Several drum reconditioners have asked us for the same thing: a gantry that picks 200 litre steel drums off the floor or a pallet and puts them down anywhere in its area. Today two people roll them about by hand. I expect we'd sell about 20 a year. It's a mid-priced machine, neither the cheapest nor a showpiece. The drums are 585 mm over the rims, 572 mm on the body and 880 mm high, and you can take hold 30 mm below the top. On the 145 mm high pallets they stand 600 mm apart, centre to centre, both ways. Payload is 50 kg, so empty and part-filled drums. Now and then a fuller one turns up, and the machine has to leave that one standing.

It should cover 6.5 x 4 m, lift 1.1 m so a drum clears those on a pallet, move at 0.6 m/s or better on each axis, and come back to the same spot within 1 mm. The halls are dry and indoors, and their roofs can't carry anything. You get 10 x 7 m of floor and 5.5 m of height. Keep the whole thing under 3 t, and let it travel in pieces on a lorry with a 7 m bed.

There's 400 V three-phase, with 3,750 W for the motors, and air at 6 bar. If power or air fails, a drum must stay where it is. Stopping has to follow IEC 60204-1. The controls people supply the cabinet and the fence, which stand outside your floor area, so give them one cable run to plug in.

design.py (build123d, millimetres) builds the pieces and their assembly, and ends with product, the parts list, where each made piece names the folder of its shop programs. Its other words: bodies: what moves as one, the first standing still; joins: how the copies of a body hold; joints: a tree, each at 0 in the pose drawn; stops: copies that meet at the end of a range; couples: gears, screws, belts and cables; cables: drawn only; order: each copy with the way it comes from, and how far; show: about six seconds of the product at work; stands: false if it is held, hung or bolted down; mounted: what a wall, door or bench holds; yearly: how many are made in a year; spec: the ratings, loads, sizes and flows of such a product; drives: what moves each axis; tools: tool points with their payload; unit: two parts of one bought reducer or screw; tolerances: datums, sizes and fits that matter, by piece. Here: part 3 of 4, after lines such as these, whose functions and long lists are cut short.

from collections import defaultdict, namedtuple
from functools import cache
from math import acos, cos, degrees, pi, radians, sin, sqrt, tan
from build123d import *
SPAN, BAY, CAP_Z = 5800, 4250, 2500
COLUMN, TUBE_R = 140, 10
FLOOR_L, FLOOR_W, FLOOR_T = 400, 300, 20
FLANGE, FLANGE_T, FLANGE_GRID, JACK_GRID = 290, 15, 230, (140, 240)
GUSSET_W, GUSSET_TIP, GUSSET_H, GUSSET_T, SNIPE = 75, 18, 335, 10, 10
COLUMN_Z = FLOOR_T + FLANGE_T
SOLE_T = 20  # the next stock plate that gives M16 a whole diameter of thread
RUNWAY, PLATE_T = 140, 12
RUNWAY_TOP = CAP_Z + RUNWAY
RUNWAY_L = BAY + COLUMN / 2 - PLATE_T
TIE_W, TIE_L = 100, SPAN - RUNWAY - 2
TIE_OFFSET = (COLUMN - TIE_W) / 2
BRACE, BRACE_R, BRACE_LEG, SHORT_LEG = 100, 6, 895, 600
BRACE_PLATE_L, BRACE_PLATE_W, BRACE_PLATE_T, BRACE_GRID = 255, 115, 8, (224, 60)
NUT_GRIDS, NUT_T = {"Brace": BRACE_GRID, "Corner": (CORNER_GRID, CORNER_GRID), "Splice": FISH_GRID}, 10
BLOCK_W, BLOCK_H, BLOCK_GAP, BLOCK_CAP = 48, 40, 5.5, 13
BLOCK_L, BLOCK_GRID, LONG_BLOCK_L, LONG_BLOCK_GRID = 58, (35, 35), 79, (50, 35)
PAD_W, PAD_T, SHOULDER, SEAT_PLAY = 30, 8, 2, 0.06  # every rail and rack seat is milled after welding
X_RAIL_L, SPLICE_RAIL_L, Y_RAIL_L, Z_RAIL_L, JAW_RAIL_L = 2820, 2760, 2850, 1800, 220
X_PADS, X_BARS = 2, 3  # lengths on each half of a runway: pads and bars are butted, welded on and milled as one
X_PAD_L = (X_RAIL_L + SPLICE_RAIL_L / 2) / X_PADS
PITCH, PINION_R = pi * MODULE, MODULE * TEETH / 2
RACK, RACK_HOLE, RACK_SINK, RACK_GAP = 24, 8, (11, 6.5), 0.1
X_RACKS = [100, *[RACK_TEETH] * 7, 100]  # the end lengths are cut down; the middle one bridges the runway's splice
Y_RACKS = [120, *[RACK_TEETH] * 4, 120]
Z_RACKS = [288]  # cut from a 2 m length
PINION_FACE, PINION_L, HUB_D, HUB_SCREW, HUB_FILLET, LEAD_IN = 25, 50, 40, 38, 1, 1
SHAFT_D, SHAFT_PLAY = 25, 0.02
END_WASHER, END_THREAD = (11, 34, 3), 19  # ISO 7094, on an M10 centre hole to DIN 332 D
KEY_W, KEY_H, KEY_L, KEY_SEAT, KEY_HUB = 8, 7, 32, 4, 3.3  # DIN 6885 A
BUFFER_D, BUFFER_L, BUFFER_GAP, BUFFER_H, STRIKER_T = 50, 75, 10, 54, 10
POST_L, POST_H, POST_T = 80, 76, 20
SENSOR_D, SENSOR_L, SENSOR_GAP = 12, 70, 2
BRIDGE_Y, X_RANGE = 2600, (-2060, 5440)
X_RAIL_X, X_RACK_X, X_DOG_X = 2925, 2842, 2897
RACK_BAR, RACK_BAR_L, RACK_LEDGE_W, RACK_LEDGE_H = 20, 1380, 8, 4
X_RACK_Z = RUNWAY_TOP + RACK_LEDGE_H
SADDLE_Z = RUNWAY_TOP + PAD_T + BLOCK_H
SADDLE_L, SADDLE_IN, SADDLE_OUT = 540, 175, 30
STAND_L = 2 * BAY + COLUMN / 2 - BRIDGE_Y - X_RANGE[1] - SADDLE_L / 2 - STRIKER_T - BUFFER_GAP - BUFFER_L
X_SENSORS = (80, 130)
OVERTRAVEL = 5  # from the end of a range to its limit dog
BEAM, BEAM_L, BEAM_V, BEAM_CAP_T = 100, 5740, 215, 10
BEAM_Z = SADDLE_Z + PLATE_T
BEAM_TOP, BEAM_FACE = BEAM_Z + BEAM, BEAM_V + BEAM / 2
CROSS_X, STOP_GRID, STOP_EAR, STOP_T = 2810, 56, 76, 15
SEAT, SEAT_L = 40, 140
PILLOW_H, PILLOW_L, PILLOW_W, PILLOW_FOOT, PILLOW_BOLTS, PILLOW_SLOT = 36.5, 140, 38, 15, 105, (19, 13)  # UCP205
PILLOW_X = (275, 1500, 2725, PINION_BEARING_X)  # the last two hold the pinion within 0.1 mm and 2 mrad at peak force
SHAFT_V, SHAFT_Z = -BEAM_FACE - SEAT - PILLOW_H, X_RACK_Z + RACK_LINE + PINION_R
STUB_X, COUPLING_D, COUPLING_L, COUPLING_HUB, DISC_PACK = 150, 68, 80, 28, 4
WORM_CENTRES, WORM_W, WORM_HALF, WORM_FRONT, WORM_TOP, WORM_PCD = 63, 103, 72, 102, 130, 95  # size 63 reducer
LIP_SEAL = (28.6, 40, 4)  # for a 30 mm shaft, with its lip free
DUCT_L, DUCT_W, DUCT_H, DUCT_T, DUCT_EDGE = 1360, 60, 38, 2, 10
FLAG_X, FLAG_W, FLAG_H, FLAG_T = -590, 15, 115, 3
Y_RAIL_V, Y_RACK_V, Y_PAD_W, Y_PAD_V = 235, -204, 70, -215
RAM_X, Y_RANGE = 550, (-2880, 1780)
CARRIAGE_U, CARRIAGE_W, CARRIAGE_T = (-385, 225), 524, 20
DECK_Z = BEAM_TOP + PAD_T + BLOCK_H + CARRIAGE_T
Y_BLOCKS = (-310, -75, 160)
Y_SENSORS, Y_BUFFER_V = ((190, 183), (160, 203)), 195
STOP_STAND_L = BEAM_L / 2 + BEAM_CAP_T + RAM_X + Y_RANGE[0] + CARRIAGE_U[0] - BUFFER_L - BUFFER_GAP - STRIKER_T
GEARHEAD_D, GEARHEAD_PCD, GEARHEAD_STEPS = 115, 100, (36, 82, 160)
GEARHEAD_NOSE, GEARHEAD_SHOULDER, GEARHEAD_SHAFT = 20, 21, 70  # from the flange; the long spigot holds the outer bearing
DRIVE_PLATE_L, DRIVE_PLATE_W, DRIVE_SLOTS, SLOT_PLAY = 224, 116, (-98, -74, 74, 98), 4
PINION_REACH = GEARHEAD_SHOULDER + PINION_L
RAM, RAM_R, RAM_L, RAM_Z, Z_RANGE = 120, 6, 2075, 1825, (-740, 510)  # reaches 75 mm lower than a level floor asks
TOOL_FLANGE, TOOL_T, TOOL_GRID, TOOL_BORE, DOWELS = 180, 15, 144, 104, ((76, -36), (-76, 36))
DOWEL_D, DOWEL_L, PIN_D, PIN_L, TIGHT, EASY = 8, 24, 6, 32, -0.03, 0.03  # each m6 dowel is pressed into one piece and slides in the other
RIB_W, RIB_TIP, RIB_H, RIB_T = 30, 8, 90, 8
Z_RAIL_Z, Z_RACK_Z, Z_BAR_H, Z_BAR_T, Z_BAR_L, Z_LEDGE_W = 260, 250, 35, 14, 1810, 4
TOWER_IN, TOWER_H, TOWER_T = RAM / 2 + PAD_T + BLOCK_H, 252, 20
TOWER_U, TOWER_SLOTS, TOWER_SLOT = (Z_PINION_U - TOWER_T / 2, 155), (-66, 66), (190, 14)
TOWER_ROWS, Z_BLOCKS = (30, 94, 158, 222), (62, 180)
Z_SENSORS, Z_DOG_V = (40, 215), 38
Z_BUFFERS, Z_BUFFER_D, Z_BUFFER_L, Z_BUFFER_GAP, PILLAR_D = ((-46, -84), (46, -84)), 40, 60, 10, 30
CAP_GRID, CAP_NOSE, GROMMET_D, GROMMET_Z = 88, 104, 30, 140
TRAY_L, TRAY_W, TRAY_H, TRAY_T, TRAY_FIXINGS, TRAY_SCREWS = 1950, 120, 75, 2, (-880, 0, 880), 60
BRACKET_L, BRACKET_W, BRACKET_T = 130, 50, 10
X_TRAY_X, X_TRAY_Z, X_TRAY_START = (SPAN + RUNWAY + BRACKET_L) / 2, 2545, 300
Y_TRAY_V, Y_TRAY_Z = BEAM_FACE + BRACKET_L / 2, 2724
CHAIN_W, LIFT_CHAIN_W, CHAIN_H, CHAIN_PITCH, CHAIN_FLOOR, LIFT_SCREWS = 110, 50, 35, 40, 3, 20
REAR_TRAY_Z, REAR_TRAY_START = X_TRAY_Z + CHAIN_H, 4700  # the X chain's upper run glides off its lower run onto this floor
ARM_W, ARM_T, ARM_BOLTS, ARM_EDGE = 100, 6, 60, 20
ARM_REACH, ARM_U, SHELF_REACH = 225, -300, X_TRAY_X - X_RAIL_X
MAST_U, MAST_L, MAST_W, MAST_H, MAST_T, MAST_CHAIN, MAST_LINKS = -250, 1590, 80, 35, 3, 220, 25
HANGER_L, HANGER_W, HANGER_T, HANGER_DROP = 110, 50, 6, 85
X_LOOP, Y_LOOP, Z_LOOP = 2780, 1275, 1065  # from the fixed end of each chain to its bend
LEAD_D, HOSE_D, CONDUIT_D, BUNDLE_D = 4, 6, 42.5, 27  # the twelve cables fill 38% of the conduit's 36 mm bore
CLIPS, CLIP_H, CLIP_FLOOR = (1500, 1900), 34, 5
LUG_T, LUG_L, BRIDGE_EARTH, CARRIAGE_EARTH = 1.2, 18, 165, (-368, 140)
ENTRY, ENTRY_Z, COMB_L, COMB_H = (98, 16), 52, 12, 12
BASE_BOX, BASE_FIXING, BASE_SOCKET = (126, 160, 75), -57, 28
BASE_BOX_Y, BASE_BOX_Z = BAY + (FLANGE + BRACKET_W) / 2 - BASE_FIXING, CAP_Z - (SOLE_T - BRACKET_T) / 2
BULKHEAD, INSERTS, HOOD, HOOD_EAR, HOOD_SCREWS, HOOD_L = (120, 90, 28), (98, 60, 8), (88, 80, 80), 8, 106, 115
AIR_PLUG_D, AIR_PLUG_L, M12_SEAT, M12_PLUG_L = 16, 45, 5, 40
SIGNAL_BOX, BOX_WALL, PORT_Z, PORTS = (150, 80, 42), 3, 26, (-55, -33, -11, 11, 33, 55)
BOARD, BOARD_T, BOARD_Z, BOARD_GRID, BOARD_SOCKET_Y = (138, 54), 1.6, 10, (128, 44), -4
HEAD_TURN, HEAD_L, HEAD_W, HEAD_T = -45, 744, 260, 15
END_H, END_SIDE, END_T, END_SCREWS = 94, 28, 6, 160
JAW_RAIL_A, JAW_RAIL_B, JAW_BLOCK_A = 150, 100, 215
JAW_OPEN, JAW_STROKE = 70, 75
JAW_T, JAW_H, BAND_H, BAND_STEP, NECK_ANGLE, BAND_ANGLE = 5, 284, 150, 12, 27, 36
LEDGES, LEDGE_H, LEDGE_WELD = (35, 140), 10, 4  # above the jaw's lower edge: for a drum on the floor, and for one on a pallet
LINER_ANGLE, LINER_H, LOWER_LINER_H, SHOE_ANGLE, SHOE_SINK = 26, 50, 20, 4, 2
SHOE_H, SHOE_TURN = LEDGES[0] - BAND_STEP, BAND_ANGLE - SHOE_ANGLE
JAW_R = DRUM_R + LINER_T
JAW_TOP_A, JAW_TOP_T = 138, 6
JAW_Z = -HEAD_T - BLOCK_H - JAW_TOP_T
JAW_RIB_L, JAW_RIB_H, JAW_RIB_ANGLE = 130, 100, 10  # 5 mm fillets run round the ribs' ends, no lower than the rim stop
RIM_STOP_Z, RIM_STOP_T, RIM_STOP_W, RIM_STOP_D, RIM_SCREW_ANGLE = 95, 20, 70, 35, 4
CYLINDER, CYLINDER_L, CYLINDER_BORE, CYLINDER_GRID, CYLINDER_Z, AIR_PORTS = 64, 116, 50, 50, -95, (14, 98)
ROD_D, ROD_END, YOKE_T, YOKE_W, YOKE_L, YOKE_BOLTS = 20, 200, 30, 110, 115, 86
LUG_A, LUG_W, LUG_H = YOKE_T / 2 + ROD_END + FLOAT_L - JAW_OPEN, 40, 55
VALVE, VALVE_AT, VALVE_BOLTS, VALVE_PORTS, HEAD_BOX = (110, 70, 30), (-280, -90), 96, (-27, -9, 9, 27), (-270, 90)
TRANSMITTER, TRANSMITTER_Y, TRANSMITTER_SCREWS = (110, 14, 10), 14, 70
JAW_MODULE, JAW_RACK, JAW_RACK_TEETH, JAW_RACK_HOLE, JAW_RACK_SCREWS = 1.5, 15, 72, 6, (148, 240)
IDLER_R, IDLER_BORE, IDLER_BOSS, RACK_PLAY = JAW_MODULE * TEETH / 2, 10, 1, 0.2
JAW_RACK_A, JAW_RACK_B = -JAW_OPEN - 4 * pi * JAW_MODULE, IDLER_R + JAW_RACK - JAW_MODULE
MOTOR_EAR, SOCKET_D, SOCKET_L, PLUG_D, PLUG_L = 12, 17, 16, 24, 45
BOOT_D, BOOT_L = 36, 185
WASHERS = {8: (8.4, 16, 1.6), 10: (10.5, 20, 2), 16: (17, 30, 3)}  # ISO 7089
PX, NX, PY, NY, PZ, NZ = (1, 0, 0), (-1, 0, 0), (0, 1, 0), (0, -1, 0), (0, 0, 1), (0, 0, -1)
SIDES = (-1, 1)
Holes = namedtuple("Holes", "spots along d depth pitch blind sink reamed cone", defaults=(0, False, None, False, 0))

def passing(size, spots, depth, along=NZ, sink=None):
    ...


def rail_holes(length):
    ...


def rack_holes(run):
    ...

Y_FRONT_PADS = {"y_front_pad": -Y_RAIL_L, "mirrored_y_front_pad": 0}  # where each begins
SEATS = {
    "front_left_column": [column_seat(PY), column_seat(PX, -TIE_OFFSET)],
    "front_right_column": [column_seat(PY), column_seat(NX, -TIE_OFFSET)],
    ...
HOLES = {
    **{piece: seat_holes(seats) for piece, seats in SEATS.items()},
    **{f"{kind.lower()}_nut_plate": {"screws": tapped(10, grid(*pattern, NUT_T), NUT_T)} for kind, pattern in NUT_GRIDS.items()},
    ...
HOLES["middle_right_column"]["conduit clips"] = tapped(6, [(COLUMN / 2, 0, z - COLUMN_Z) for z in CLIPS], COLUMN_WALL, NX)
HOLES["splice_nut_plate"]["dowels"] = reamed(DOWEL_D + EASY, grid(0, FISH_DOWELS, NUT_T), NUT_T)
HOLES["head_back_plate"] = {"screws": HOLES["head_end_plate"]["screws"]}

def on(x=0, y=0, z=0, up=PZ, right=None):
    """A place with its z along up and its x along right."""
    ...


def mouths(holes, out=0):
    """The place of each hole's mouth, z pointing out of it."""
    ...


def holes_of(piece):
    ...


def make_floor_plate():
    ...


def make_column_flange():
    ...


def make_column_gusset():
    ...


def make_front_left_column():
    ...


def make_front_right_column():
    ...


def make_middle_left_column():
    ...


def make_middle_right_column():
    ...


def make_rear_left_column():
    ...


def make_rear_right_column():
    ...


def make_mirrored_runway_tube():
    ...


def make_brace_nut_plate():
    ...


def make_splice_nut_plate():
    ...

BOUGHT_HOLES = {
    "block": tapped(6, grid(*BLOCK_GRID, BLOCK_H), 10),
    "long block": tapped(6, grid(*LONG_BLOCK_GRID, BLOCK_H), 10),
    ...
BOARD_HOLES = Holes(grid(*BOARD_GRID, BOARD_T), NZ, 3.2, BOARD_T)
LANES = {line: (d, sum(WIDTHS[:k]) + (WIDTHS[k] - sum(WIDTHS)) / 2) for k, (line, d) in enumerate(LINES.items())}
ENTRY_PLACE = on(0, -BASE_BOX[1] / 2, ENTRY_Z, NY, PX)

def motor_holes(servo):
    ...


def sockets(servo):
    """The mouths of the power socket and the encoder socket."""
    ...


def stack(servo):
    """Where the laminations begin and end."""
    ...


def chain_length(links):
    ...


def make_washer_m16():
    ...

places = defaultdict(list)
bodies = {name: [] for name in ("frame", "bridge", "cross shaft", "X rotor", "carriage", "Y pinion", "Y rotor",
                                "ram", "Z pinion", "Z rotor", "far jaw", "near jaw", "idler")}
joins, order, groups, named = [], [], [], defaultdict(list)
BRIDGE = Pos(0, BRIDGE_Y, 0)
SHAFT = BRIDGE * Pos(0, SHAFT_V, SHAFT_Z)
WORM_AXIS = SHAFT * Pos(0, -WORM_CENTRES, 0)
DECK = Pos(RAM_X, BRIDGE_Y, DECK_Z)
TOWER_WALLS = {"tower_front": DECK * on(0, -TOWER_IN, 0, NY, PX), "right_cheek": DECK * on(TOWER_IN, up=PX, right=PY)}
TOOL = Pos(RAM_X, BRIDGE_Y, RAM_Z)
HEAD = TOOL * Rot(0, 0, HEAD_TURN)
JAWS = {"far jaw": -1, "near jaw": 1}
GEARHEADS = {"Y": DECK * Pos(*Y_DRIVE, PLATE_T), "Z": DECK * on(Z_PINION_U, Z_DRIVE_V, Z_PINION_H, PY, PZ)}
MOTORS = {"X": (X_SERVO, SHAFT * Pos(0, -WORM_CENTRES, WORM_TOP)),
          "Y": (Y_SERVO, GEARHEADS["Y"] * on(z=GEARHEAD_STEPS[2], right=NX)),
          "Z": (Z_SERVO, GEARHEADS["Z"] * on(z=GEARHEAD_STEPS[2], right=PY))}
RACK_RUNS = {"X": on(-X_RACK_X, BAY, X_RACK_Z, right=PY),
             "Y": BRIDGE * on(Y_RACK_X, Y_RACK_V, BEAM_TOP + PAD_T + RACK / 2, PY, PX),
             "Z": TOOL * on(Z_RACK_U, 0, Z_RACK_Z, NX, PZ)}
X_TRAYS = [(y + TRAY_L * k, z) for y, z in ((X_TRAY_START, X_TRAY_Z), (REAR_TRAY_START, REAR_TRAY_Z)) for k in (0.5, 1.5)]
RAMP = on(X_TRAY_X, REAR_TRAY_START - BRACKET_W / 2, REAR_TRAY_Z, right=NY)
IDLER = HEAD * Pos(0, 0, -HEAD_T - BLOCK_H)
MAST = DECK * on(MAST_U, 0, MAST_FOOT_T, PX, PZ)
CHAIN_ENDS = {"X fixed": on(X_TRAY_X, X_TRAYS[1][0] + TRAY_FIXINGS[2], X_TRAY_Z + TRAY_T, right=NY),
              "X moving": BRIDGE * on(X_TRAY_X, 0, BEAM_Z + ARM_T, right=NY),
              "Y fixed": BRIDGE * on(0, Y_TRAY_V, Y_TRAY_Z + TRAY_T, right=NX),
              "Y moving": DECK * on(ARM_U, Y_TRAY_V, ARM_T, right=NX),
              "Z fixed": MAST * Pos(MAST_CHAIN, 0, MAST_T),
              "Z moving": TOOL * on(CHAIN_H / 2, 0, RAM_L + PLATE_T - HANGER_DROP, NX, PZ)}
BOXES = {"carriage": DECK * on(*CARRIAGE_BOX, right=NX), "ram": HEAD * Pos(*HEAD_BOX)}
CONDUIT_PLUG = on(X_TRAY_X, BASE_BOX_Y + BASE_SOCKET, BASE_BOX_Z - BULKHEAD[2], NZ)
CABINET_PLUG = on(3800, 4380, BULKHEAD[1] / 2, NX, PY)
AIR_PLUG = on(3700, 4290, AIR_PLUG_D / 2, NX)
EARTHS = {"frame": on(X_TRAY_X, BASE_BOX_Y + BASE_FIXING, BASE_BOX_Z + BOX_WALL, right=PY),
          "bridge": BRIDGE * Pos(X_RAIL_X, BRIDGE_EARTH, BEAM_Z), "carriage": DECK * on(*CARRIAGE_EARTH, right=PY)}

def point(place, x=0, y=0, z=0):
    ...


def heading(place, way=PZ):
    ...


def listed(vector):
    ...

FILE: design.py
class Stage:
    """A run of assembly steps on one body: the main order, or a group that is built aside."""

    def __init__(self, body, steps=None):
        self.body, self.steps = body, [] if steps is None else steps

    def copy(self, piece, place, body=None):
        places[piece].append(place)
        bodies[body or self.body].append(name := f"{piece}-{len(places[piece])}")
        return name

    def step(self, names, way=None, travel=60):
        self.steps.append({"put": list(names), **({"from": list(way), "travel": travel} if way else {})})

    def put(self, piece, place, way=None, travel=60, weld=(), body=None):
        name = self.copy(piece, place, body)
        self.step([name], way, travel)
        joins.extend([name, other, "weld"] for other in weld)  # MAG fillets; long pads are stitched, nut plates plug-welded
        return name

    def fit(self, title, group, way=None, travel=100, path=None):
        groups.append(title)
        title = f"{title} {groups.count(title)}"
        self.steps.append({"group": title, "steps": group.steps})
        self.step(["@" + title], way, travel)
        if path:
            self.steps[-1]["path"] = path

    def insert(self, piece, owners, holes, travel, out=0, body=None):
        """One piece into each hole of a pattern, for each place of the piece that has the holes."""
        seat = out - (holes.sink[1] if holes.sink else 0)
        ways = defaultdict(list)
        for place in [owner * mouth for owner in owners for mouth in mouths(holes, seat)]:
            ways[heading(place)].append(self.copy(piece, place, body))
        for way, names in ways.items():
            self.step(names, way, travel)
        return sum(ways.values(), [])

    def screws(self, size, length, owners, holes, out=0, body=None, reach=1):
        return self.insert(f"Cap screw M{size}x{length}", owners, holes, length + reach + (holes.sink[1] if holes.sink else 0), out, body)

    def dowels(self, host, owner, holes, proud=0):
        """Pressed into the host once its screws are tight."""
        piece, length = ("Dowel", DOWEL_L) if round(holes.d) == DOWEL_D else ("Long dowel", PIN_L)
        joins.extend([dowel, host, "press"] for dowel in self.insert(piece, [owner], holes, length + 4, proud - length))

    def one_by_one(self, centres=()):
        """Splits the last step: its copies stand round something, and each comes in from its own side."""
        last = self.steps.pop()
        for name in last["put"]:
            self.steps.append({**last, "put": [name]})
            if centres:
                piece, _, count = name.rpartition("-")
                spot = places[piece][int(count) - 1].position
                x, y, _ = min((spot - centre.position for centre in centres), key=abs)
                self.steps[-1] = {"put": [name], "path": [listed(Vector(last["from"]) * last["travel"]), listed((2 * x, 2 * y, 0))]}

    def tube(self, piece, place):
        """A tube with its nut plates, which are pushed in from its end."""
        name = self.put(piece, place)
        for seat in sorted(SEATS[piece.lower().replace(" ", "_")], key=lambda s: -s.centre[2]):
            inside = place * on(*seat.centre, seat.face) * Pos(0, 0, -seat.wall - NUT_T)
            self.put(f"{seat.kind} nut plate", inside, heading(place, NZ), seat.centre[2] + BRACE_PLATE_L, weld=[name])
        return name

    def flange_screws(self, flanges):
        """The hold-down screws and the jack screws of column flanges."""
        bolts, jacks = holes_of("column_flange")
        for piece, holes, travel, out in (("Washer M16", bolts, 30, 0), ("Cap screw M16x35", bolts, 36, WASHERS[16][2]), ("Cap screw M12x40", jacks, 41, 40 - FLANGE_T)):
            self.insert(piece, flanges, holes, travel, out)
            self.one_by_one(flanges)

    def post(self, foot, beam):
        """A buffer post standing at that place, its face toward the place's -x."""
        self.put("Buffer post", place := foot * on(0, POST_T / 2, 0, NY, PX), heading(foot), weld=[beam])
        return place

    def earth(self):
        """On a bare spot, with a screw of its own."""
        self.put("Earth lug", EARTHS[self.body], PZ, 100)
        self.screws(6, 12, [EARTHS[self.body]], BOUGHT_HOLES["lug"], reach=90)

    def rack(self, piece, start, run, way):
        self.put(piece, start, way)
        self.screws(6, 25, [start], rack_holes(run))

    def block(self, place, way, travel, body=None, long=False):
        piece, length = ("Long guide block", LONG_BLOCK_L) if long else ("Guide block", BLOCK_L)
        unit = Stage(body or self.body)
        unit.put(piece, place)
        for end in [place * Rot(0, 0, turn) * Pos(length / 2, 0, 0) for turn in (0, 180)]:
            unit.put("Block end cap", end, heading(end, PX), 20)
            unit.screws(3, 16, [end], BOUGHT_HOLES["end cap"])
        self.fit("guide block", unit, way, travel)

    def sensors(self, key, owner, holes, reach, piece="Proximity sensor"):
        """Screwed in until their faces lie so far beyond the mouth, and locked by a nut."""
        self.insert(piece, [owner], holes, reach + 2, -reach)
        self.insert("Sensor nut", [owner], holes, SENSOR_L - reach + 7)
        named[key] += [owner * mouth for mouth in mouths(holes, SENSOR_L + 5 - reach)]

    def pinion(self, place, body):
        """A keyed pinion on a shaft's end, kept on by a washer and a screw in the centre hole."""
        self.put("Key", place * on(SHAFT_D / 2 - KEY_SEAT, 0, PINION_L / 2, PX, PZ), heading(place, PX), 8, body=body)
        name = self.put("Pinion", place, heading(place, NZ), body=body)
        self.put("End washer", place * on(up=NZ), heading(place, NZ), 10, body=body)
        self.put("End screw", place * on(z=-END_WASHER[2], up=NZ), heading(place, NZ), 22, body=body)
        self.insert("Set screw", [place], HOLES["pinion"]["set screw"], 10, 6 - (HUB_D - SHAFT_D + SHAFT_PLAY) / 2, body)
        return name

    def motor(self, axis):
        servo, place = MOTORS[axis]
        parts = [(f"{axis} motor frame", 0), (f"{axis} stator", stack(servo)[0]), (f"{axis} motor bearing", 2), (f"{axis} motor bearing", servo.body - 14),
                 (f"{axis} encoder", servo.body), (f"{axis} encoder cap", 0)] + [("Z brake", servo.body - 16 - servo.brake)] * bool(servo.brake)
        self.step([self.copy(piece, place * Pos(0, 0, z)) for piece, z in parts] + [self.copy(f"{axis} rotor", place, f"{axis} rotor")], heading(place), 70)
        self.screws(servo.bolt, 25, [place], motor_holes(servo))
        for piece, socket in zip(("Booted plug" if axis == "X" else "Motor plug", "Motor plug"), sockets(servo)):
            self.insert(piece, [place], Holes([socket], NX, SOCKET_D, 10), 15, -10)

    def chain_end(self, piece, key, holes, length):
        self.put(piece, CHAIN_ENDS[key], heading(CHAIN_ENDS[key]), 45)
        self.screws(5, length, [CHAIN_ENDS[key]], BOUGHT_HOLES[holes])

    def trays(self, middles, end):
        """The chain's fixed end shares two of the trays' screws."""
        holes = HOLES["chain_tray"]["screws"]
        for place in [middle * Pos(-TRAY_L / 2, 0, 0) for middle in middles]:
            self.put("Chain tray", place, PZ)
            free = [p for p in holes.spots if (point(place, *p) - CHAIN_ENDS[end].position).length > TRAY_W]
            self.insert("Button screw", [place], holes._replace(spots=free), 9)
        self.chain_end("Chain end", end, "chain", 12)

    def signal_box(self, spare=()):
        place = BOXES[self.body]
        box = Stage(self.body)
        box.put("Signal box", place)
        for spot in BOUGHT_HOLES["box sockets"].spots:
            box.insert("Panel socket", [place], BOUGHT_HOLES["box sockets"]._replace(spots=[spot]), 10)
        self.fit("signal box", box, PZ, 50)
        self.screws(4, 10, [place], BOUGHT_HOLES["box floor"])
        self.put("Signal board", place * Pos(0, 0, BOARD_Z), PZ, 40)
        self.screws(3, 8, [place * Pos(0, 0, BOARD_Z)], BOARD_HOLES)
        self.put("Signal box lid", place * Pos(0, 0, SIGNAL_BOX[2]), PZ, 20)
        self.screws(4, 10, [place * Pos(0, 0, SIGNAL_BOX[2])], BOUGHT_HOLES["lid"])
        for port, spot in enumerate(BOUGHT_HOLES["box sockets"].spots):
            self.insert("Socket cap" if port in spare else "Sensor plug", [place], BOUGHT_HOLES["box sockets"]._replace(spots=[spot]), 12, M12_SEAT)


def meshed(axis, at, up):
    """A pinion's place, turned so that a tooth stands in a gap of its rack."""
    run = RACK_RUNS[axis]
    along, teeth = Vector(heading(run, PX)), Vector(heading(run))
    turn = -((at - run.position).dot(along) % PITCH) / PINION_R
    return Plane(at, along * sin(turn) - teeth * cos(turn), up).location


def build_columns(site):
    tubes = {-1: ("Front left column", "Middle left column", "Rear left column"), 1: ("Front right column", "Middle right column", "Rear right column")}
    for side, row in tubes.items():
        for k, piece in enumerate(row):
            foot = Pos(side * SPAN / 2, k * BAY, 0)
            named["floor"].append(site.put("Floor plate", foot, PZ))
            site.screws(12, 40, [foot], HOLES["floor_plate"]["levelling"], 40 - FLOOR_T)
            ends = [foot * Pos(0, 0, FLOOR_T), foot * on(z=CAP_Z - SOLE_T, up=NZ)]
            jig = Stage("frame")
            shaft = jig.tube(piece, foot * Pos(0, 0, COLUMN_Z))
            for end in ends:
                flange = jig.put("Column flange", end, heading(end, NZ), weld=[shaft])
                for turn in range(0, 360, 90):
                    rib = end * Rot(0, 0, turn) * on(COLUMN / 2, GUSSET_T / 2, FLANGE_T, NY, PX)
                    jig.put("Column gusset", rib, heading(rib, PX), 100, weld=[shaft, flange])
            site.fit("column", jig, PZ)
            site.flange_screws(ends[:1])
            named["caps"].append(ends[1])


def build_runways(site):
    for side in SIDES:
        for end in SIDES:
            x, out, back = side * SPAN / 2, (0, end, 0), (0, -end, 0)
            jig = Stage("frame")
            beam = jig.tube("Mirrored runway tube" if side == end else "Runway tube", on(x, BAY + end * RUNWAY_L, CAP_Z + RUNWAY / 2, back, (end, 0, 0)))
            jig.put("Runway cap", on(x, BAY + end * RUNWAY_L, CAP_Z + RUNWAY / 2, out), out, weld=[beam])
            jig.put("Sole plate", Pos(x, BAY + end * BAY, CAP_Z - SOLE_T), NZ, weld=[beam])
            sole = jig.put("Splice sole", on(x, BAY, CAP_Z - SOLE_T, right=out), NZ, weld=[beam])
            if end < 0:
                face = BRIDGE_Y + X_RANGE[0] - SADDLE_L / 2 - STRIKER_T - BUFFER_GAP - BUFFER_L
                named["buffer posts"].append(jig.post(on(side * X_DOG_X, face, RUNWAY_TOP, right=NY), beam))
            for piece, across, count, pitch, length in (
                    ("X rail pad", X_RAIL_X, X_PADS, X_PAD_L, X_PAD_L),
                    ("X rack bar", X_RACK_X + (RACK + RACK_BAR) / 2 - RACK_LEDGE_W, X_BARS, sum(X_RACKS) * PITCH / (2 * X_BARS), RACK_BAR_L)):
                for y in [BAY + end * (k + 0.5) * pitch + side * length / 2 for k in range(count)]:
                    jig.put(piece, on(side * across, y, RUNWAY_TOP, right=(0, -side, 0)), PZ, weld=[beam])
            if side > 0:
                trip = BRIDGE_Y + X_SENSORS[end > 0] + X_RANGE[end > 0] + end * OVERTRAVEL
                jig.put("Limit dog", on(X_DOG_X, trip, RUNWAY_TOP, right=out), PZ, weld=[beam])
                seats = [(middle + y, z) for middle, z in X_TRAYS for y in TRAY_FIXINGS if end * (middle - BAY) > 0]
                if end > 0:
                    seats.append((RAMP.position.Y, REAR_TRAY_Z))
                    jig.put("Tray bracket", Pos(x + RUNWAY / 2, BASE_BOX_Y + BASE_FIXING, BASE_BOX_Z - BRACKET_T), PY, weld=[sole])
                for y, z in seats:
                    jig.put("Tray bracket", Pos(x + RUNWAY / 2, y, z - BRACKET_T), PX, weld=[beam])
            site.fit("runway", jig, PZ)
    site.flange_screws(named["caps"])
    for side in SIDES:
        splice = on(side * (SPAN - RUNWAY) / 2, BAY, CAP_Z + RUNWAY / 2, (-side, 0, 0), PY)
        fish = site.put("Fish plate", splice, heading(splice), 100)
        site.screws(10, 30, [splice], HOLES["fish_plate"]["bolts"])
        site.dowels(fish, splice, HOLES["fish_plate"]["dowels"])
        for piece, length, start, way in (("Splice rail", SPLICE_RAIL_L, -1, PY), ("X rail", X_RAIL_L, -1, NY), ("X rail", X_RAIL_L, 1, PY)):
            place = on(side * X_RAIL_X, BAY + start * SPLICE_RAIL_L / 2, RUNWAY_TOP + PAD_T, right=way)
            site.put(piece, place, PZ)
            site.screws(6, 20, [place], rail_holes(length))
        site.rack("X rack", on(side * X_RACK_X, BAY + side * sum(X_RACKS) * PITCH / 2, X_RACK_Z, right=(0, -side, 0)), X_RACKS, PZ)
        for v in (-BEAM_V, BEAM_V):
            site.block(BRIDGE * on(side * X_RAIL_X, v, RUNWAY_TOP + PAD_T, right=PY), PY, 2 * BAY - BRIDGE_Y - v + 150, "bridge")
    site.insert("Buffer", named["buffer posts"], HOLES["buffer_post"]["buffer"], 15)


def build_bracing(site):
    z = CAP_Z + RUNWAY / 2
    for end, tie in zip(SIDES, ("Front tie", "Rear tie")):
        face, out, back = BAY + end * (BAY + COLUMN / 2), (0, end, 0), (0, -end, 0)
        jig = Stage("frame")
        jig.tube(tie, on(end * TIE_L / 2, face - end * TIE_W / 2, z, (-end, 0, 0), back))
        site.fit("tie", jig, out, 200)
        for side in SIDES:
            # One plate serves all four corners; at two of them it is turned back to front.
            turned = side == end
            place = on(side * SPAN / 2, face + end * PLATE_T * turned, z, (0, -side, 0), (side, 0, 0))
            stand = on(side * X_DOG_X, face, RUNWAY_TOP + BUFFER_H, NY)
            if end > 0:
                jig = Stage("frame")
                jig.put("Buffer stand", stand, NY, weld=[jig.put("Corner plate", place)])
                site.fit("corner", jig, out, STAND_L + 20)
            else:
                site.put("Corner plate", place, out, 100)
            holes = HOLES["corner_plate"]["bolts"]
            site.screws(10, 30, [place], holes._replace(spots=[(x, y, 0) for x, y, _ in holes.spots], along=PZ) if turned else holes)
            if end > 0:
                site.insert("Buffer", [stand], HOLES["buffer_stand"]["buffer"], 15)
    for side in SIDES:
        knees = [(0, PY, BRACE_LEG), (BAY, NY, BRACE_LEG), (BAY, PY, BRACE_LEG), (2 * BAY, NY, BRACE_LEG),
                 (-TIE_OFFSET, (-side, 0, 0), BRACE_LEG), (2 * BAY + TIE_OFFSET, (-side, 0, 0), SHORT_LEG)]
        for y, way, leg in knees:
            corner = on(side * SPAN / 2, y, CAP_Z - BRACE_PLATE_T, right=way) * Pos(COLUMN / 2 + BRACE_PLATE_T, 0, 0)
            plates = [corner * on(-BRACE_PLATE_T, 0, -leg, PX), corner * on(leg, 0, BRACE_PLATE_T, NZ)]
            jig = Stage("frame")
            strut = jig.put("Knee brace" if leg == BRACE_LEG else "Short knee brace", corner * Pos(0, 0, -leg) * Rot(0, 45, 0))
            for place in plates:
                jig.put("Brace plate", place, heading(place, NZ), weld=[strut])
            site.fit("brace", jig, heading(corner, (1, 0, -1)))
            site.insert("Hex bolt", plates, HOLES["brace_plate"]["bolts"], 25.2)  # those under the strut take a spanner


def build_supply(site):
    site.trays([on(X_TRAY_X, y, z, right=PY) for y, z in X_TRAYS], "X fixed")
    site.put("Chain ramp", RAMP, PZ)
    site.insert("Button screw", [RAMP], HOLES["chain_ramp"]["screws"], 9)
    box = Pos(X_TRAY_X, BASE_BOX_Y, BASE_BOX_Z)
    bench = Stage("frame")
    bench.put("Base box", box)
    bench.put("Cable entry", box * ENTRY_PLACE, NY, 10)
    site.fit("base box", bench, PZ, 150)
    site.earth()
    site.screws(5, 10, [box], BOUGHT_HOLES["base floor"])
    site.put("Base box lid", box * Pos(0, 0, BASE_BOX[2]), PZ)
    site.screws(4, 10, [box * Pos(0, 0, BASE_BOX[2])], BOUGHT_HOLES["base lid"])
    riser, holes = Pos(SPAN / 2, BAY, COLUMN_Z), HOLES["middle_right_column"]["conduit clips"]
    site.insert("Conduit clip", [riser], holes, 20)
    site.screws(6, 12, [riser * mouth for mouth in mouths(holes)], BOUGHT_HOLES["clip"])
    site.put("Conduit plug", CONDUIT_PLUG, NZ)
    site.screws(6, 20, [CONDUIT_PLUG], BOUGHT_HOLES["hood"])
    site.put("Conduit plug", CABINET_PLUG, PZ)
    site.put("Air plug", AIR_PLUG, PZ)


def build_cross_drive(trestles, cheek):
    """The reducer and both shafts go on before the bridge is hoisted. The bearing seats are milled in line, from the cheek's bore."""
    wheel, worm = trestles.copy("Worm wheel", SHAFT * on(up=PX), "cross shaft"), trestles.copy("Worm", WORM_AXIS, "X rotor")
    trestles.step([trestles.copy("Worm housing", SHAFT), wheel, worm] + [trestles.copy("Wheel bearing", SHAFT * on(s * 22, up=(s, 0, 0))) for s in SIDES]
                  + [trestles.copy("Wheel seal", SHAFT * on(s * WORM_W / 2, up=(s, 0, 0))) for s in SIDES]
                  + [trestles.copy("Worm bearing", WORM_AXIS * on(z=s * 48, up=(0, 0, s))) for s in SIDES], NX, 105)
    trestles.screws(8, 25, [cheek], HOLES["reducer_cheek"]["reducer"])
    for s in SIDES:
        out, inward = (s, 0, 0), (-s, 0, 0)
        end = meshed("X", point(SHAFT, s * (X_RACK_X + PINION_FACE / 2)), inward)
        bench = Stage("bridge")
        shaft = bench.put("Cross shaft", end, body="cross shaft")
        pillows = [SHAFT * on(s * x, up=inward, right=NY) for x in PILLOW_X]
        for x, place in zip(PILLOW_X, pillows):
            bench.step([bench.copy("Pillow block", place), bench.copy("Pillow inner ring", place, "cross shaft")], out, SPAN / 2 - x)
        bench.insert("Set screw", pillows, BOUGHT_HOLES["insert"], 8, (SHAFT_D - SHAFT_PLAY) / 2 - 12, "cross shaft")
        named["X pinions"].append(bench.pinion(end, "cross shaft"))
        sleeve = SHAFT * on(s * STUB_X, up=PX, right=PZ)
        coupling = bench.put("Coupling", sleeve, inward, body="cross shaft")
        joins.extend([[coupling, shaft, "clamp"], [coupling, wheel, "clamp"]])
        trestles.fit("cross shaft", bench, path=[[s * (COUPLING_L / 2 + 1), 0, 0], [0, 0, 250]])
        trestles.insert("Washer M10", pillows, BOUGHT_HOLES["pillow"], 45)
        trestles.one_by_one()
        trestles.screws(10, 30, pillows, BOUGHT_HOLES["pillow"], WASHERS[10][2])
        trestles.one_by_one()
        trestles.screws(6, 20, [sleeve], BOUGHT_HOLES["coupling heads"], body="cross shaft")


def build_bridge(site):
    jig = Stage("bridge")
    front = jig.put("Bridge beam", BRIDGE * on(-BEAM_L / 2, -BEAM_V, BEAM_Z + BEAM / 2, PX))
    rungs = [jig.put("Cross member", BRIDGE * on(s * CROSS_X, BEAM / 2 - BEAM_V, BEAM_Z + BEAM / 2, PY, NX), PY, weld=[front]) for s in SIDES]
    rear = jig.put("Bridge beam", BRIDGE * on(-BEAM_L / 2, BEAM_V, BEAM_Z + BEAM / 2, PX), PY, weld=rungs)
    saddles, stops = [BRIDGE * on(s * X_RAIL_X, 0, SADDLE_Z, right=(s, 0, 0)) for s in SIDES], []
    for s, saddle in zip(SIDES, saddles):
        for beam, v in ((front, -BEAM_V), (rear, BEAM_V)):
            cap = BRIDGE * on(s * BEAM_L / 2, v, BEAM_Z + BEAM / 2, (s, 0, 0), (0, s, 0))
            jig.put("Beam cap", cap, (s, 0, 0), weld=[beam])
            stops.append(cap * Pos(0, 0, BEAM_CAP_T))
        shoe = jig.put("Saddle", saddle, NZ, weld=[front, rear])
        for end in SIDES:
            jig.put("Striker", BRIDGE * on(s * X_DOG_X, end * SADDLE_L / 2, RUNWAY_TOP + BUFFER_H, (0, end, 0)), (0, end, 0), weld=[shoe])
        for x in PILLOW_X:
            jig.put("Bearing seat", BRIDGE * on(s * x, -BEAM_FACE, SHAFT_Z - SEAT_L / 2, NY, PZ), NY, weld=[front])
    for piece, start in zip(("Y front pad", "Mirrored Y front pad"), Y_FRONT_PADS.values()):
        jig.put(piece, BRIDGE * Pos(start, Y_PAD_V, BEAM_TOP), PZ, weld=[front])
        jig.put("Y rear pad", BRIDGE * Pos(start, Y_RAIL_V, BEAM_TOP), PZ, weld=[rear])
    cheek = SHAFT * on(WORM_W / 2 + PLATE_T, up=NX, right=NY)
    jig.put("Rib", SHAFT * on(WORM_W / 2 + PLATE_T, SEAT + PILLOW_H, WORM_HALF - 2 * RIB_T, right=NY), NY, weld=[front, jig.put("Reducer cheek", cheek, NY, 120, weld=[front])])
    jig.put("Reference flag", BRIDGE * on(FLAG_X, -BEAM_FACE, BEAM_TOP + FLAG_H / 2 - 32, NY, PX), NY, weld=[front])
    for end, (u, v), limit in zip(SIDES, Y_SENSORS, Y_RANGE):
        jig.put("Limit dog", BRIDGE * on(RAM_X + u + limit + end * OVERTRAVEL, v, BEAM_TOP, right=(end, 0, 0)), PZ, weld=[rear])
    face = RAM_X + Y_RANGE[1] + CARRIAGE_U[1] + BUFFER_L + BUFFER_GAP + STRIKER_T
    jig.post(BRIDGE * Pos(face, Y_BUFFER_V, BEAM_TOP), rear)
    jig.put("Striker", BRIDGE * on(face, Y_BUFFER_V, DECK_Z - CARRIAGE_T / 2, NX), NX, weld=bodies["bridge"][-1:])
    for x in [k * TRAY_L + fixing for k in (-1, 0, 1) for fixing in TRAY_FIXINGS]:
        jig.put("Tray bracket", BRIDGE * on(x, BEAM_FACE, Y_TRAY_Z - BRACKET_T, right=PY), PY, weld=[rear])
    trestles = Stage("bridge")
    trestles.fit("bridge weldment", jig)
    build_cross_drive(trestles, cheek)
    site.fit("bridge", trestles, PZ, 200)
    site.screws(6, 20, saddles, HOLES["saddle"]["blocks"])
    site.sensors("X limits", saddles[1], HOLES["saddle"]["sensors"], PLATE_T + BLOCK_H - SENSOR_GAP)
    site.earth()

    for v in (-Y_RAIL_V, Y_RAIL_V):
        for way in (NX, PX):
            place = BRIDGE * on(0, v, BEAM_TOP + PAD_T, right=way)
            site.put("Y rail", place, PZ)
            site.screws(6, 20, [place], rail_holes(Y_RAIL_L))
    site.rack("Y rack", RACK_RUNS["Y"], Y_RACKS, PZ)
    for v in (-Y_RAIL_V, Y_RAIL_V):
        for u in reversed(Y_BLOCKS):
            site.block(BRIDGE * Pos(RAM_X + u, v, BEAM_TOP + PAD_T), NX, SPAN / 2 + 100 + RAM_X + u, "carriage", long=True)
    jig, stand = Stage("bridge"), BRIDGE * on(-BEAM_L / 2 - BEAM_CAP_T, Y_BUFFER_V, DECK_Z - CARRIAGE_T / 2, PX)
    stem = jig.put("Stop stand", stand, PX, weld=[jig.put("Stop plate", stops[1])])
    jig.put("Striker", stand * Pos(0, 0, STOP_STAND_L), PX, weld=[stem])
    site.fit("stop", jig, PZ, 120)
    for place in stops[:1] + stops[2:]:
        site.put("Stop plate", place, PZ, 120)
    site.screws(8, 25, stops, HOLES["stop_plate"]["bolts"])

    site.motor("X")
    site.screws(4, 12, [WORM_AXIS], BOUGHT_HOLES["worm hub head"], body="X rotor", reach=60)
    joins.append(["Worm-1", "X rotor-1", "clamp"])

    for k, holes in enumerate(holes_of("cable_duct")):
        duct = BRIDGE * Pos(PILLOW_X[1] + (k - 1) * DUCT_L, -BEAM_FACE - DUCT_W / 2 - 1, SHAFT_Z + SEAT_L / 2)
        site.put("Cable duct", duct, PZ)
        site.screws(5, 8, [duct], holes)
    site.trays([BRIDGE * Pos(k * TRAY_L, Y_TRAY_V, Y_TRAY_Z) for k in (-1, 0, 1)], "Y fixed")
    shelf = CHAIN_ENDS["X moving"] * Pos(0, 0, -ARM_T)
    site.put("Chain shelf", shelf, PZ)
    site.screws(8, 16, [shelf], HOLES["chain_shelf"]["bolts"])
    site.chain_end("Chain end", "X moving", "chain", 10)


def build_drive(site, axis):
    """A gearhead with its pinion on a slotted plate, then its motor."""
    place, turning = GEARHEADS[axis], f"{axis} pinion"
    end, seat = meshed(axis, point(place, z=-PINION_REACH), heading(place)), place * Pos(0, 0, -PLATE_T)
    bench = Stage("carriage")
    case = (("Gearhead flange", 0), ("Gearhead ring", GEARHEAD_STEPS[0]), (f"{axis} motor adapter", 0),
            ("Gearhead seal", -GEARHEAD_NOSE), ("Gearhead bearing", LIP_SEAL[2] - GEARHEAD_NOSE), ("Gearhead bearing", 18), ("Gearhead input bearing", 88))
    sun, carrier = bench.copy("Sun shaft", place, f"{axis} rotor"), bench.copy("Planet carrier", end * Pos(0, 0, PINION_REACH), turning)
    bench.step([bench.copy(piece, place * Pos(0, 0, z)) for piece, z in case] + [sun, carrier])
    mount = bench.put("Drive plate", seat, heading(place, NZ))
    bench.screws(10, 30, [seat], HOLES["drive_plate"]["gearhead"])
    named[f"{axis} pinions"].append(bench.pinion(end, turning))
    site.fit("gearhead", bench, heading(place), 80)
    slots = passing(8, [(x, 0, PLATE_T) for x in DRIVE_SLOTS], PLATE_T)
    site.insert("Washer M8", [seat], slots, 10)
    site.screws(8, 30, [seat], slots, WASHERS[8][2])
    site.dowels(mount, seat, HOLES["drive_plate"]["pins"])
    site.motor(axis)
    site.screws(4, 12, [place], BOUGHT_HOLES["sun hub head"], body=f"{axis} rotor", reach=60)
    joins.append([sun, f"{axis} rotor-1", "clamp"])
    named[f"{axis} gearing"] = [sun, carrier]


def build_carriage(site):
    base = DECK * Pos(0, 0, -CARRIAGE_T)
    front, right = TOWER_WALLS.values()
    bench = Stage("carriage")
    deck = bench.put("Carriage plate", base)
    wall = bench.put("Tower front", front, PZ)
    bench.put("Right cheek", right, PX)
    bench.put("Left cheek", DECK * on(TOWER_U[0], up=PX, right=PY), NX)
    pillars = [DECK * Pos(*spot) for spot in Z_BUFFERS]
    for place in pillars:
        bench.put("Buffer pillar", place, PZ, TOWER_H)
    bench.insert("Ram buffer", pillars, HOLES["buffer_pillar"]["buffer"], 40)
    bench.screws(8, 35, [base], HOLES["carriage_plate"]["tower"])
    bench.screws(8, 35, [front], HOLES["tower_front"]["cheeks"])
    bench.dowels(deck, base, HOLES["carriage_plate"]["tower pins"])
    bench.dowels(wall, front, HOLES["tower_front"]["cheek pins"])
    site.fit("carriage", bench, PZ)
    site.screws(6, 20, [base], HOLES["carriage_plate"]["blocks"])
    for k in (1, 2):
        site.insert("Buffer", [base], HOLES["carriage_plate"][f"buffer {k}"], 15)
    site.earth()
    site.sensors("Y limits", base, HOLES["carriage_plate"]["sensors"], CARRIAGE_T + BLOCK_H - SENSOR_GAP)
    site.sensors("Z limits", right, HOLES["right_cheek"]["sensors"], TOWER_T + BLOCK_H - SENSOR_GAP)
    site.signal_box(spare=[4])
    # Before work on the Z drive, this screw is moved to the cheek's other hole, where it goes through the ram's wall
    site.insert("Ram lock screw", [right], HOLES["right_cheek"]["park"], 82)
    arm = DECK * Pos(ARM_U, Y_TRAY_V, 0)
    site.put("Chain arm", arm, PZ)
    site.screws(8, 20, [arm], HOLES["chain_arm"]["bolts"])
    site.chain_end("Chain end", "Y moving", "chain", 10)
    jig, foot = Stage("carriage"), DECK * Pos(MAST_U, 0, 0)
    jig.put("Mast", MAST, PZ, weld=[jig.put("Mast foot", foot)])
    jig.chain_end("Mast chain", "Z fixed", "lift chain", 16)
    jig.insert("Lock nut M5", [MAST], HOLES["mast"]["chain"], 15)
    site.fit("mast", jig, PZ)
    site.screws(8, 20, [foot], HOLES["mast_foot"]["bolts"])


def build_ram(site):
    jig = Stage("ram")
    ram = jig.put("Ram tube", TOOL * Pos(0, 0, TOOL_T))
    flange = jig.put("Tool flange", TOOL, NZ, weld=[ram])
    jig.put("Ram lid", TOOL * Pos(0, 0, RAM_L - PLATE_T), PZ, weld=[ram])
    for turn in range(0, 360, 90):
        rib = TOOL * Rot(0, 0, turn) * on(RAM / 2, RIB_T / 2, TOOL_T, NY, PX)
        jig.put("Rib", rib, heading(rib, PX), weld=[ram, flange])
    pads = [TOOL * on(0, -RAM / 2, Z_RAIL_Z, NY), TOOL * on(RAM / 2, 0, Z_RAIL_Z, PX)]
    for place in pads:
        jig.put("Z rail pad", place, heading(place), weld=[ram])
    fin = TOOL * on(-RAM / 2, (RACK + Z_BAR_T) / 2 - Z_LEDGE_W, Z_RACK_Z, NX)
    rack_bar = jig.put("Z rack bar", fin, NX, weld=[ram])
    for end, h, limit in zip(SIDES, Z_SENSORS, Z_RANGE[::-1]):
        jig.put("Limit dog", DECK * on(RAM / 2, Z_DOG_V, h - limit + end * OVERTRAVEL, PX, (0, 0, end)), PX, weld=[ram])
    stop = jig.post(DECK * on(0, RAM / 2, -CARRIAGE_T - Z_RANGE[1] - Z_BUFFER_GAP - BUFFER_L, PY, NZ), ram)
    jig.insert("Buffer", [stop], HOLES["buffer_post"]["buffer"], 15)
    holes = rail_holes(Z_RAIL_L)
    for pad, spots in zip(pads, (holes.spots[1:], holes.spots)):
        jig.put("Z rail", place := pad * Pos(0, 0, PAD_T), heading(pad))
        jig.screws(6, 20, [place], holes._replace(spots=spots))
    jig.put("Rail stop", place := pads[0] * Pos(0, 0, PAD_T) * Pos(*holes.spots[0]), NY)
    jig.screws(6, 40, [place], HOLES["rail_stop"]["screw"])
    jig.rack("Z rack", RACK_RUNS["Z"], Z_RACKS, NY)
    jig.dowels(rack_bar, fin, HOLES["z_rack_bar"]["pins"], PIN_L - Z_BAR_T + Z_LEDGE_W)
    jig.insert("Grommet", [TOOL * Pos(0, 0, TOOL_T)], HOLES["ram_tube"]["grommet"], 10)
    site.fit("ram", jig, NZ, 1300)  # a hoist holds it until the Z motor's brake does
    for piece, wall in TOWER_WALLS.items():  # the blocks are run down the rails one by one, and find their places before they are screwed
        for h in Z_BLOCKS:
            site.block(wall * on(0, h, -BLOCK_H, right=PY), PZ, RAM_Z + RAM_L - DECK_Z, "carriage")
        site.screws(6, 20, [wall], HOLES[piece]["blocks"], body="carriage")
    cap, jig = TOOL * Pos(0, 0, RAM_L), Stage("ram")
    jig.put("Chain hanger", CHAIN_ENDS["Z moving"] * Pos(HANGER_DROP - HANGER_L, 0, -HANGER_T), NZ, weld=[jig.put("Ram cap", cap)])
    jig.put("Ram chain end", CHAIN_ENDS["Z moving"], NZ, HANGER_L)
    jig.screws(5, 8, [CHAIN_ENDS["Z moving"]], BOUGHT_HOLES["lift chain"])
    site.fit("ram cap", jig, PZ, HANGER_L)
    site.screws(8, 25, [cap], HOLES["ram_cap"]["bolts"])


def cylinder_place(side):
    return HEAD * on(side * YOKE_T / 2, 0, CYLINDER_Z, (side, 0, 0), NY)

def build_jaw(jaw, body):
    jig, inward = Stage(body), heading(jaw, NX)
    top = jig.put("Jaw top", jaw)
    jig.put("Jaw lug", jaw * on(LUG_A, up=PX, right=PY), NZ, weld=[top])
    shell = jig.put("Jaw shell", jaw, NZ, weld=[top])
    for turn in (-JAW_RIB_ANGLE, JAW_RIB_ANGLE):
        jig.put("Jaw rib", jaw * Rot(0, 0, turn) * on(JAW_R - 0.02, JAW_TOP_T / 2, 0, NY, NX), NZ, JAW_H, weld=[top, shell])
    ledges = [jaw * Pos(0, 0, h - LEDGE_H - JAW_H) for h in LEDGES]
    for place in ledges:
        jig.put("Rim ledge", place, inward, weld=[shell])  # along its underside only
    for place, piece, height in zip(ledges, ("Lower jaw liner", "Jaw liner"), (LOWER_LINER_H, LINER_H)):
        joins.append([jig.put(piece, place * Pos(0, 0, -LEDGE_WELD - height), inward), shell, "glue"])
    for place in [jaw * Rot(0, 0, s * SHOE_TURN) * Pos(0, 0, BAND_STEP - JAW_H) for s in SIDES]:
        jig.put("Jaw shoe", place, heading(place, NX))
        for holes in holes_of("jaw_shoe"):
            jig.insert("Countersunk screw", [place], holes, 15, -SHOE_SINK)
    jig.put("Rim stop", jaw * Pos(0, 0, -RIM_STOP_Z - RIM_STOP_T / 2), inward)
    for screw in HOLES["rim_stop"]:
        jig.screws(6, 16, [jaw], HOLES["jaw_shell"][screw])
    place = jaw * on(JAW_RACK_A, JAW_RACK_B, JAW_TOP_T + JAW_RACK / 2, NY, PX)
    named["jaw racks"].append(jig.put("Jaw rack", place, PZ))
    jig.screws(5, 20, [place], BOUGHT_HOLES["jaw rack"])
    return jig


def build_jaw_drive():
    """Both cylinders back to back on the yoke, with the idler that gears the jaws together."""
    jig = Stage("ram")
    jig.put("Cylinder yoke", HEAD * Pos(-YOKE_T / 2, 0, -HEAD_T - YOKE_L))
    jig.put("Idler", IDLER, PZ, body="idler")
    jig.put("Shoulder screw", IDLER * Pos(0, 0, -IDLER_BOSS), PZ)
    for body, side in JAWS.items():
        place = cylinder_place(side)
        named[body] = [jig.copy("Cylinder body", place), jig.copy("Piston rod", place, body)]
        jig.step(named[body], heading(place))
        jig.screws(6, 130, [place], BOUGHT_HOLES["cylinder"])
        jig.step([jig.copy(piece, place * Pos(0, 0, ROD_END), body) for piece in ("Floating stud", "Floating socket")], heading(place))
    place = cylinder_place(-1) * on(-CYLINDER / 2, TRANSMITTER_Y, CYLINDER_L / 2, NX)
    jig.put("Position transmitter", place, heading(place))
    jig.screws(3, 16, [place], BOUGHT_HOLES["transmitter"])
    named["jaw position"].append(place * Pos(0, 0, TRANSMITTER[2]))
    return jig


def build_head(site):
    bench, base = Stage("ram"), HEAD * Pos(0, 0, -HEAD_T)
    bench.dowels(bench.put("Head plate", base), base, HOLES["head_plate"]["dowels"], 10)
    halves = {body: HEAD * on(right=(side, 0, 0)) for body, side in JAWS.items()}
    for body, half in halves.items():
        out, jaw = heading(half, PX), half * Pos(JAW_OPEN, 0, JAW_Z)
        for b in (-JAW_RAIL_B, JAW_RAIL_B):
            place = half * on(JAW_RAIL_A, b, -HEAD_T, NZ)
            bench.put("Jaw rail", place, NZ)
            bench.screws(6, 25, [place], rail_holes(JAW_RAIL_L))
            bench.block(half * on(JAW_OPEN + JAW_BLOCK_A, b, -HEAD_T, NZ), out, 150, body)
        bench.fit("jaw", build_jaw(jaw, body), NZ)
        bench.screws(6, 12, [jaw], HOLES["jaw_top"]["blocks"], body=body)
    bench.fit("jaw drive", build_jaw_drive(), NZ, JAW_H)
    bench.screws(8, 30, [base], HOLES["head_plate"]["yoke"])
    for (body, half), piece in zip(halves.items(), ("Head back plate", "Head end plate")):
        bench.screws(10, 25, [half * on(JAW_OPEN + LUG_A, 0, JAW_Z, PX, PY)], HOLES["jaw_lug"]["rod"], body=body)
        guard = half * on(HEAD_L / 2, up=PX, right=PY)
        bench.put(piece, guard, heading(guard))
        bench.screws(6, 16, [guard], HOLES["head_end_plate"]["screws"])
        if body == "near jaw":
            bench.sensors("jaws open", guard, HOLES["head_end_plate"]["sensor"], HEAD_L / 2 + END_T - JAW_OPEN - JAW_R - JAW_T - SENSOR_GAP)
    bench.sensors("drum present", base, HOLES["head_plate"]["sensor"], HEAD_T + BLOCK_H - SENSOR_GAP, "Drum sensor")
    bench.put("Valve block", HEAD * Pos(*VALVE_AT), PZ)
    bench.screws(4, 40, [HEAD * Pos(*VALVE_AT)], BOUGHT_HOLES["valve"])
    bench.signal_box()
    site.fit("head", bench, NZ, 200)
    site.screws(10, 30, [TOOL], HOLES["tool_flange"]["bolts"])


for build in (build_columns, build_runways, build_bracing, build_supply):
    build(Stage("frame", order))
build_bridge(Stage("bridge", order))
build_carriage(Stage("carriage", order))
build_drive(Stage("carriage", order), "Y")
build_ram(Stage("ram", order))
build_drive(Stage("carriage", order), "Z")
build_head(Stage("ram", order))


# Cables and hoses. They are tied to the comb at each chain end and to what they run along; the ties are not drawn

EARTH_COLOUR = "#8fae2b plastic"


def run(body, d, *corners, radius=0):
    """Straight lengths from corner to corner, with bends of four diameters' radius at least."""
    corners = [Vector(c) for c in corners]
    ways = [(b - a).normalized() for a, b in zip(corners, corners[1:])]
    points = [(corners[0], ways[0])]
    for corner, before, after in zip(corners[1:], ways, ways[1:]):
        setback = max(4 * d, radius) * tan(radians(before.get_angle(after)) / 2)
        points += [(corner - before * setback, before), (corner + after * setback, after)]
    return [[body, listed(p), listed(way)] for p, way in points + [(corners[-1], ways[-1])]]


def in_chain(end, lane=0, along=0):
    return point(CHAIN_ENDS[end], along, -lane if end in ("Y fixed", "Y moving", "Z fixed") else lane, CHAIN_H / 2)


def chain_loop(axis, lane=0):
    """From a chain's last fixed link round its bend to its moving end."""
    fixed, moving = f"{axis} fixed", f"{axis} moving"
    carrier, rider, links, bend = {"X": ("frame", "bridge", 1, X_LOOP), "Y": ("bridge", "carriage", 1, Y_LOOP),
                                   "Z": ("carriage", "ram", MAST_LINKS, Z_LOOP)}[axis]
    out, rise = Vector(heading(CHAIN_ENDS[fixed], PX)), Vector(heading(CHAIN_ENDS[fixed]))
    start = in_chain(fixed, lane, bend)
    radius = (in_chain(moving) - start).dot(rise) / 2
    points = [(in_chain(fixed, lane, chain_length(links)), out)] + [(start + (out * sin(a) + rise * (1 - cos(a))) * radius, out * cos(a) + rise * sin(a))
                                                                    for a in map(radians, range(0, 181, 45))]
    return [[carrier, listed(p), listed(way)] for p, way in points] + [[rider, listed(in_chain(moving, lane, chain_length(1))), listed(-out)]]


def riser(aside, d, end):
    """Down the middle right column, that far beside the conduit's clips, and along the floor to a plug."""
    x, y = (SPAN + COLUMN) / 2 + CLIP_H, BAY + aside
    hang = (x, y, CLIPS[1] + 20), (x, y, CLIPS[0] - 20), (X_TRAY_X + 10, y, 470)
    return [["frame", listed(p), list(NZ)] for p in hang] + [["frame", listed(p), list(PX)] for p in ((X_TRAY_X + 400, end.Y - 10, d / 2), end)]


def to_bridge(line):
    """A cable starts at its module in the base box; the air hose passes outside the box, from a coupling of its own."""
    d, lane = LANES[line]
    x, _, z = comb = in_chain("X fixed", lane)
    if line == "air":
        feed = [[body, p, [-c for c in way]] for body, p, way in reversed(riser(-CLIP_H, d, point(AIR_PLUG, z=AIR_PLUG_L)))]
        return feed + run("frame", d, (x, BAY, CAP_Z - 100), (x, BAY, z), comb) + chain_loop("X", lane)
    y, level = BASE_BOX_Y + BASE_SOCKET, BASE_BOX_Z + ENTRY_Z
    return run("frame", d, (x, y, BASE_BOX_Z + INSERTS[2]), (x, y, level), (x, BAY + 110, level), (x, BAY, z), comb) + chain_loop("X", lane)


def to_carriage(line):
    d, lane = LANES[line]
    start, end = in_chain("X moving", lane), in_chain("Y fixed", lane)
    corners = start + (0, 100, 0), (start.X, start.Y + 200, end.Z), (start.X, end.Y, end.Z)
    return to_bridge(line) + run("bridge", d, start, *corners, end, radius=70 + lane) + chain_loop("Y", lane)


def to_head(line, u, v):
    """Across the carriage, up the mast, over the loop and down the ram; the corners that lead out through the grommet."""
    d, lane = LANES[line]
    z, mast = ARM_T + CHAIN_H / 2, MAST_U + MAST_T + CHAIN_H / 2
    corners = [point(DECK, *p) for p in ((u, Y_TRAY_V + lane, z), (u, v, z), (u, v, 90), (mast, v, 170))]
    points = to_carriage(line) + run("carriage", d, in_chain("Y moving", lane), *corners, in_chain("Z fixed", v)) + chain_loop("Z", v)
    return points, [in_chain("Z moving", v), point(TOOL, 0, v, GROMMET_Z), point(TOOL, v - 105, v, GROMMET_Z)]


def plug_tail(axis, k, beyond=0):
    servo, place = MOTORS[axis]
    x, y, z = sockets(servo)[k]
    return point(place, x + (BOOT_L if (axis, k) == ("X", 0) else PLUG_L) - 10 + beyond, y, z)


def into_box(body, port, lead):
    """From so far behind a lead's plug, through plug and panel socket, and on as the pigtail to the board."""
    x, place = PORTS[port], BOXES[body]
    return [point(place, x, -SIGNAL_BOX[1] / 2 - M12_SEAT - M12_PLUG_L - lead, PORT_Z), point(place, x, -21, PORT_Z), point(place, x, BOARD_SOCKET_Y, BOARD_Z + BOARD_T + 2)]


def wiring():
    lines = []

    def lay(d, points, finish="black rubber"):
        lines.append({"d": d, "finish": finish, "through": points})

    conduit = [["frame", listed(point(CONDUIT_PLUG, z=HOOD_L)), list(NZ)]] + riser(0, CONDUIT_D, point(CABINET_PLUG, z=HOOD_L))
    lay(CONDUIT_D, conduit, "black plastic")
    lay(BUNDLE_D, conduit)  # the bundle of lines inside it, as one
    for axis in "XY":
        for side in SIDES:
            lay(10, chain_loop(axis, side * (CHAIN_W / 2 - 3)), "black plastic")  # the side bands of the wide chains
    lay(30, chain_loop("Z"), "black plastic")

    for k, kind in enumerate(("power", "encoder")):
        d, lane = LANES[line := f"X {kind}"]
        start, near = in_chain("X moving", lane), plug_tail("X", k, 45 + 15 * k)
        x, turn, y, z = X_RAIL_X - 10 + 15 * k, BRIDGE_Y + 69 - 12 * k, BRIDGE_Y - BEAM_FACE - 36 - 12 * k, SHAFT_Z + SEAT_L / 2 + 14
        corners = (start.X, turn, start.Z), (x, turn, start.Z), (x, y, z), (near.X, y, z), (near.X, y, z + 60)
        lay(d, to_bridge(line) + run("bridge", d, start, *corners, near, plug_tail("X", k)))
        d, lane = LANES[line := f"Y {kind}"]
        start, near, u = in_chain("Y moving", lane), plug_tail("Y", k, 45 + 22 * k), RAM_X - 232 + 12 * k
        corners = (u, start.Y, start.Z), (u, BRIDGE_Y + 200, start.Z), (near.X, BRIDGE_Y + 60, near.Z)
        lay(d, to_carriage(line) + run("carriage", d, start, *corners, near, plug_tail("Y", k)))
        d, lane = LANES[line := f"Z {kind}"]
        start, near = in_chain("Y moving", lane), plug_tail("Z", k, 45 + 25 * k)
        lay(d, to_carriage(line) + run("carriage", d, start, (near.X, start.Y, start.Z), near, plug_tail("Z", k)))

    for line, tail in zip(("X front limit", "X rear limit"), named["X limits"]):
        d, lane = LANES[line]
        start, end = in_chain("X moving", lane), tail.position
        lay(d, to_bridge(line) + run("bridge", d, start, (start.X, end.Y, start.Z), end + (0, 0, 36), end))
    lug = {body: [point(place, LUG_L + beyond, 0, 3.2) for beyond in (20, 0)] for body, place in EARTHS.items()}
    start = Vector(X_TRAY_X, BASE_BOX_Y + BASE_SOCKET - INSERTS[1] / 2, lug["frame"][1].Z)
    lay(LEAD_D, run("frame", LEAD_D, start, lug["frame"][1]), EARTH_COLOUR)
    start, y = in_chain("X moving", LANES["bridge earth"][1]), BRIDGE_Y + BRIDGE_EARTH
    lay(LEAD_D, to_bridge("bridge earth") + run("bridge", LEAD_D, start, (start.X, y, start.Z), *lug["bridge"]), EARTH_COLOUR)
    start, end = in_chain("Y moving", LANES["carriage earth"][1]), lug["carriage"][0]
    corners = start + (54, 0, 0), start + (54, -75, 0), (end.X, start.Y - 75, start.Z)
    lay(LEAD_D, to_carriage("carriage earth") + run("carriage", LEAD_D, start, *corners, *lug["carriage"]), EARTH_COLOUR)

    d, lane = LANES["carriage signals"]
    start, entry = in_chain("Y moving", lane), into_box("carriage", 5, 0)
    lay(d, to_carriage("carriage signals") + run("carriage", d, start, (entry[0].X, start.Y, entry[0].Z), *entry[1:]))
    for port, tail in enumerate(named["Z limits"] + named["Y limits"]):
        rise, entry = point(tail, z=25 + 8 * port), into_box("carriage", port, 62 + 8 * port)
        drop = [(rise.X, rise.Y, DECK_Z + 50)] * (port == 1)
        lay(LEAD_D, run("carriage", LEAD_D, tail.position, rise, *drop, (rise.X, entry[0].Y, DECK_Z + 50), *entry))

    points, corners = to_head("head signals", -206, 5)
    entry = into_box("ram", 5, 30)
    lay(LANES["head signals"][0], points + run("ram", LANES["head signals"][0], *corners, entry[0] + (0, 0, GROMMET_Z - PORT_Z), *entry))
    valve = HEAD * Pos(*VALVE_AT)
    points, corners = to_head("air", -195, -4)
    lay(LANES["air"][0], points + run("ram", LANES["air"][0], *corners, *[point(valve, VALVE[0] / 2 + a, 16, VALVE[2] / 2) for a in (60, 18)]))
    (opened,), (position,), (drum,) = named["jaws open"], named["jaw position"], named["drum present"]
    rise, edge = point(opened, z=22), point(position, z=110)
    for port, tail, corners in ((3, opened, [rise, (rise.X, rise.Y, RAM_Z + 8), *[point(HEAD, *p) for p in ((200, -60, 8), (0, -112, 40), (-150, -40, 50))]]),
                                (2, position, [edge, (edge.X, edge.Y, RAM_Z + 60), point(HEAD, -170, 150, 60), point(HEAD, -170, 0, 94)]),
                                (1, drum, [(drum.position.X, drum.position.Y, RAM_Z + 108)])):
        entry = into_box("ram", port, 43 - 6 * port)
        lay(LEAD_D, run("ram", LEAD_D, tail.position, *corners, entry[0] + (0, 0, 122 - 14 * port - PORT_Z), *entry))
    for port, (a, b, h) in ((0, (-20, 20, 70)), (4, (23, -14, 102))):
        entry = into_box("ram", port, 22)
        lay(LEAD_D, run("ram", LEAD_D, point(valve, a, b, h), point(valve, a, b, 128), entry[0] + (0, 0, 128 - PORT_Z), *entry))
    ports = [(-1, AIR_PORTS[1]), (-1, AIR_PORTS[0]), (1, AIR_PORTS[0]), (1, AIR_PORTS[1])]
    for k, (a, (side, z)) in enumerate(zip(VALVE_PORTS[::-1], ports)):
        b = -168 - 7 * k
        corners = [point(HEAD, VALVE_AT[0] + a, b, h) for h in (VALVE[2] / 2, CYLINDER_Z)] + [point(cylinder_place(side), x, 0, z) for x in (-b, CYLINDER / 2 + 18)]
        lay(HOSE_D, run("ram", HOSE_D, point(valve, a, -VALVE[1] / 2 - 18, VALVE[2] / 2), *corners))
    return lines


if __name__ == "__main__":
    assembly = Compound(children=[
        *[place * make_floor_plate() for place in places["Floor plate"]],  # Floor plate
        *[place * make_front_left_column() for place in places["Front left column"]],  # Front left column
        *[place * make_brace_nut_plate() for place in places["Brace nut plate"]],  # Brace nut plate
        *[place * make_column_flange() for place in places["Column flange"]],  # Column flange
        *[place * make_column_gusset() for place in places["Column gusset"]],  # Column gusset
        *[place * make_washer_m16() for place in places["Washer M16"]],  # Washer M16
        *[place * make_middle_left_column() for place in places["Middle left column"]],  # Middle left column
        *[place * make_rear_left_column() for place in places["Rear left column"]],  # Rear left column
        *[place * make_front_right_column() for place in places["Front right column"]],  # Front right column
        *[place * make_middle_right_column() for place in places["Middle right column"]],  # Middle right column
        *[place * make_rear_right_column() for place in places["Rear right column"]],  # Rear right column
        *[place * make_mirrored_runway_tube() for place in places["Mirrored runway tube"]],  # Mirrored runway tube
        *[place * make_splice_nut_plate() for place in places["Splice nut plate"]],  # Splice nut plate
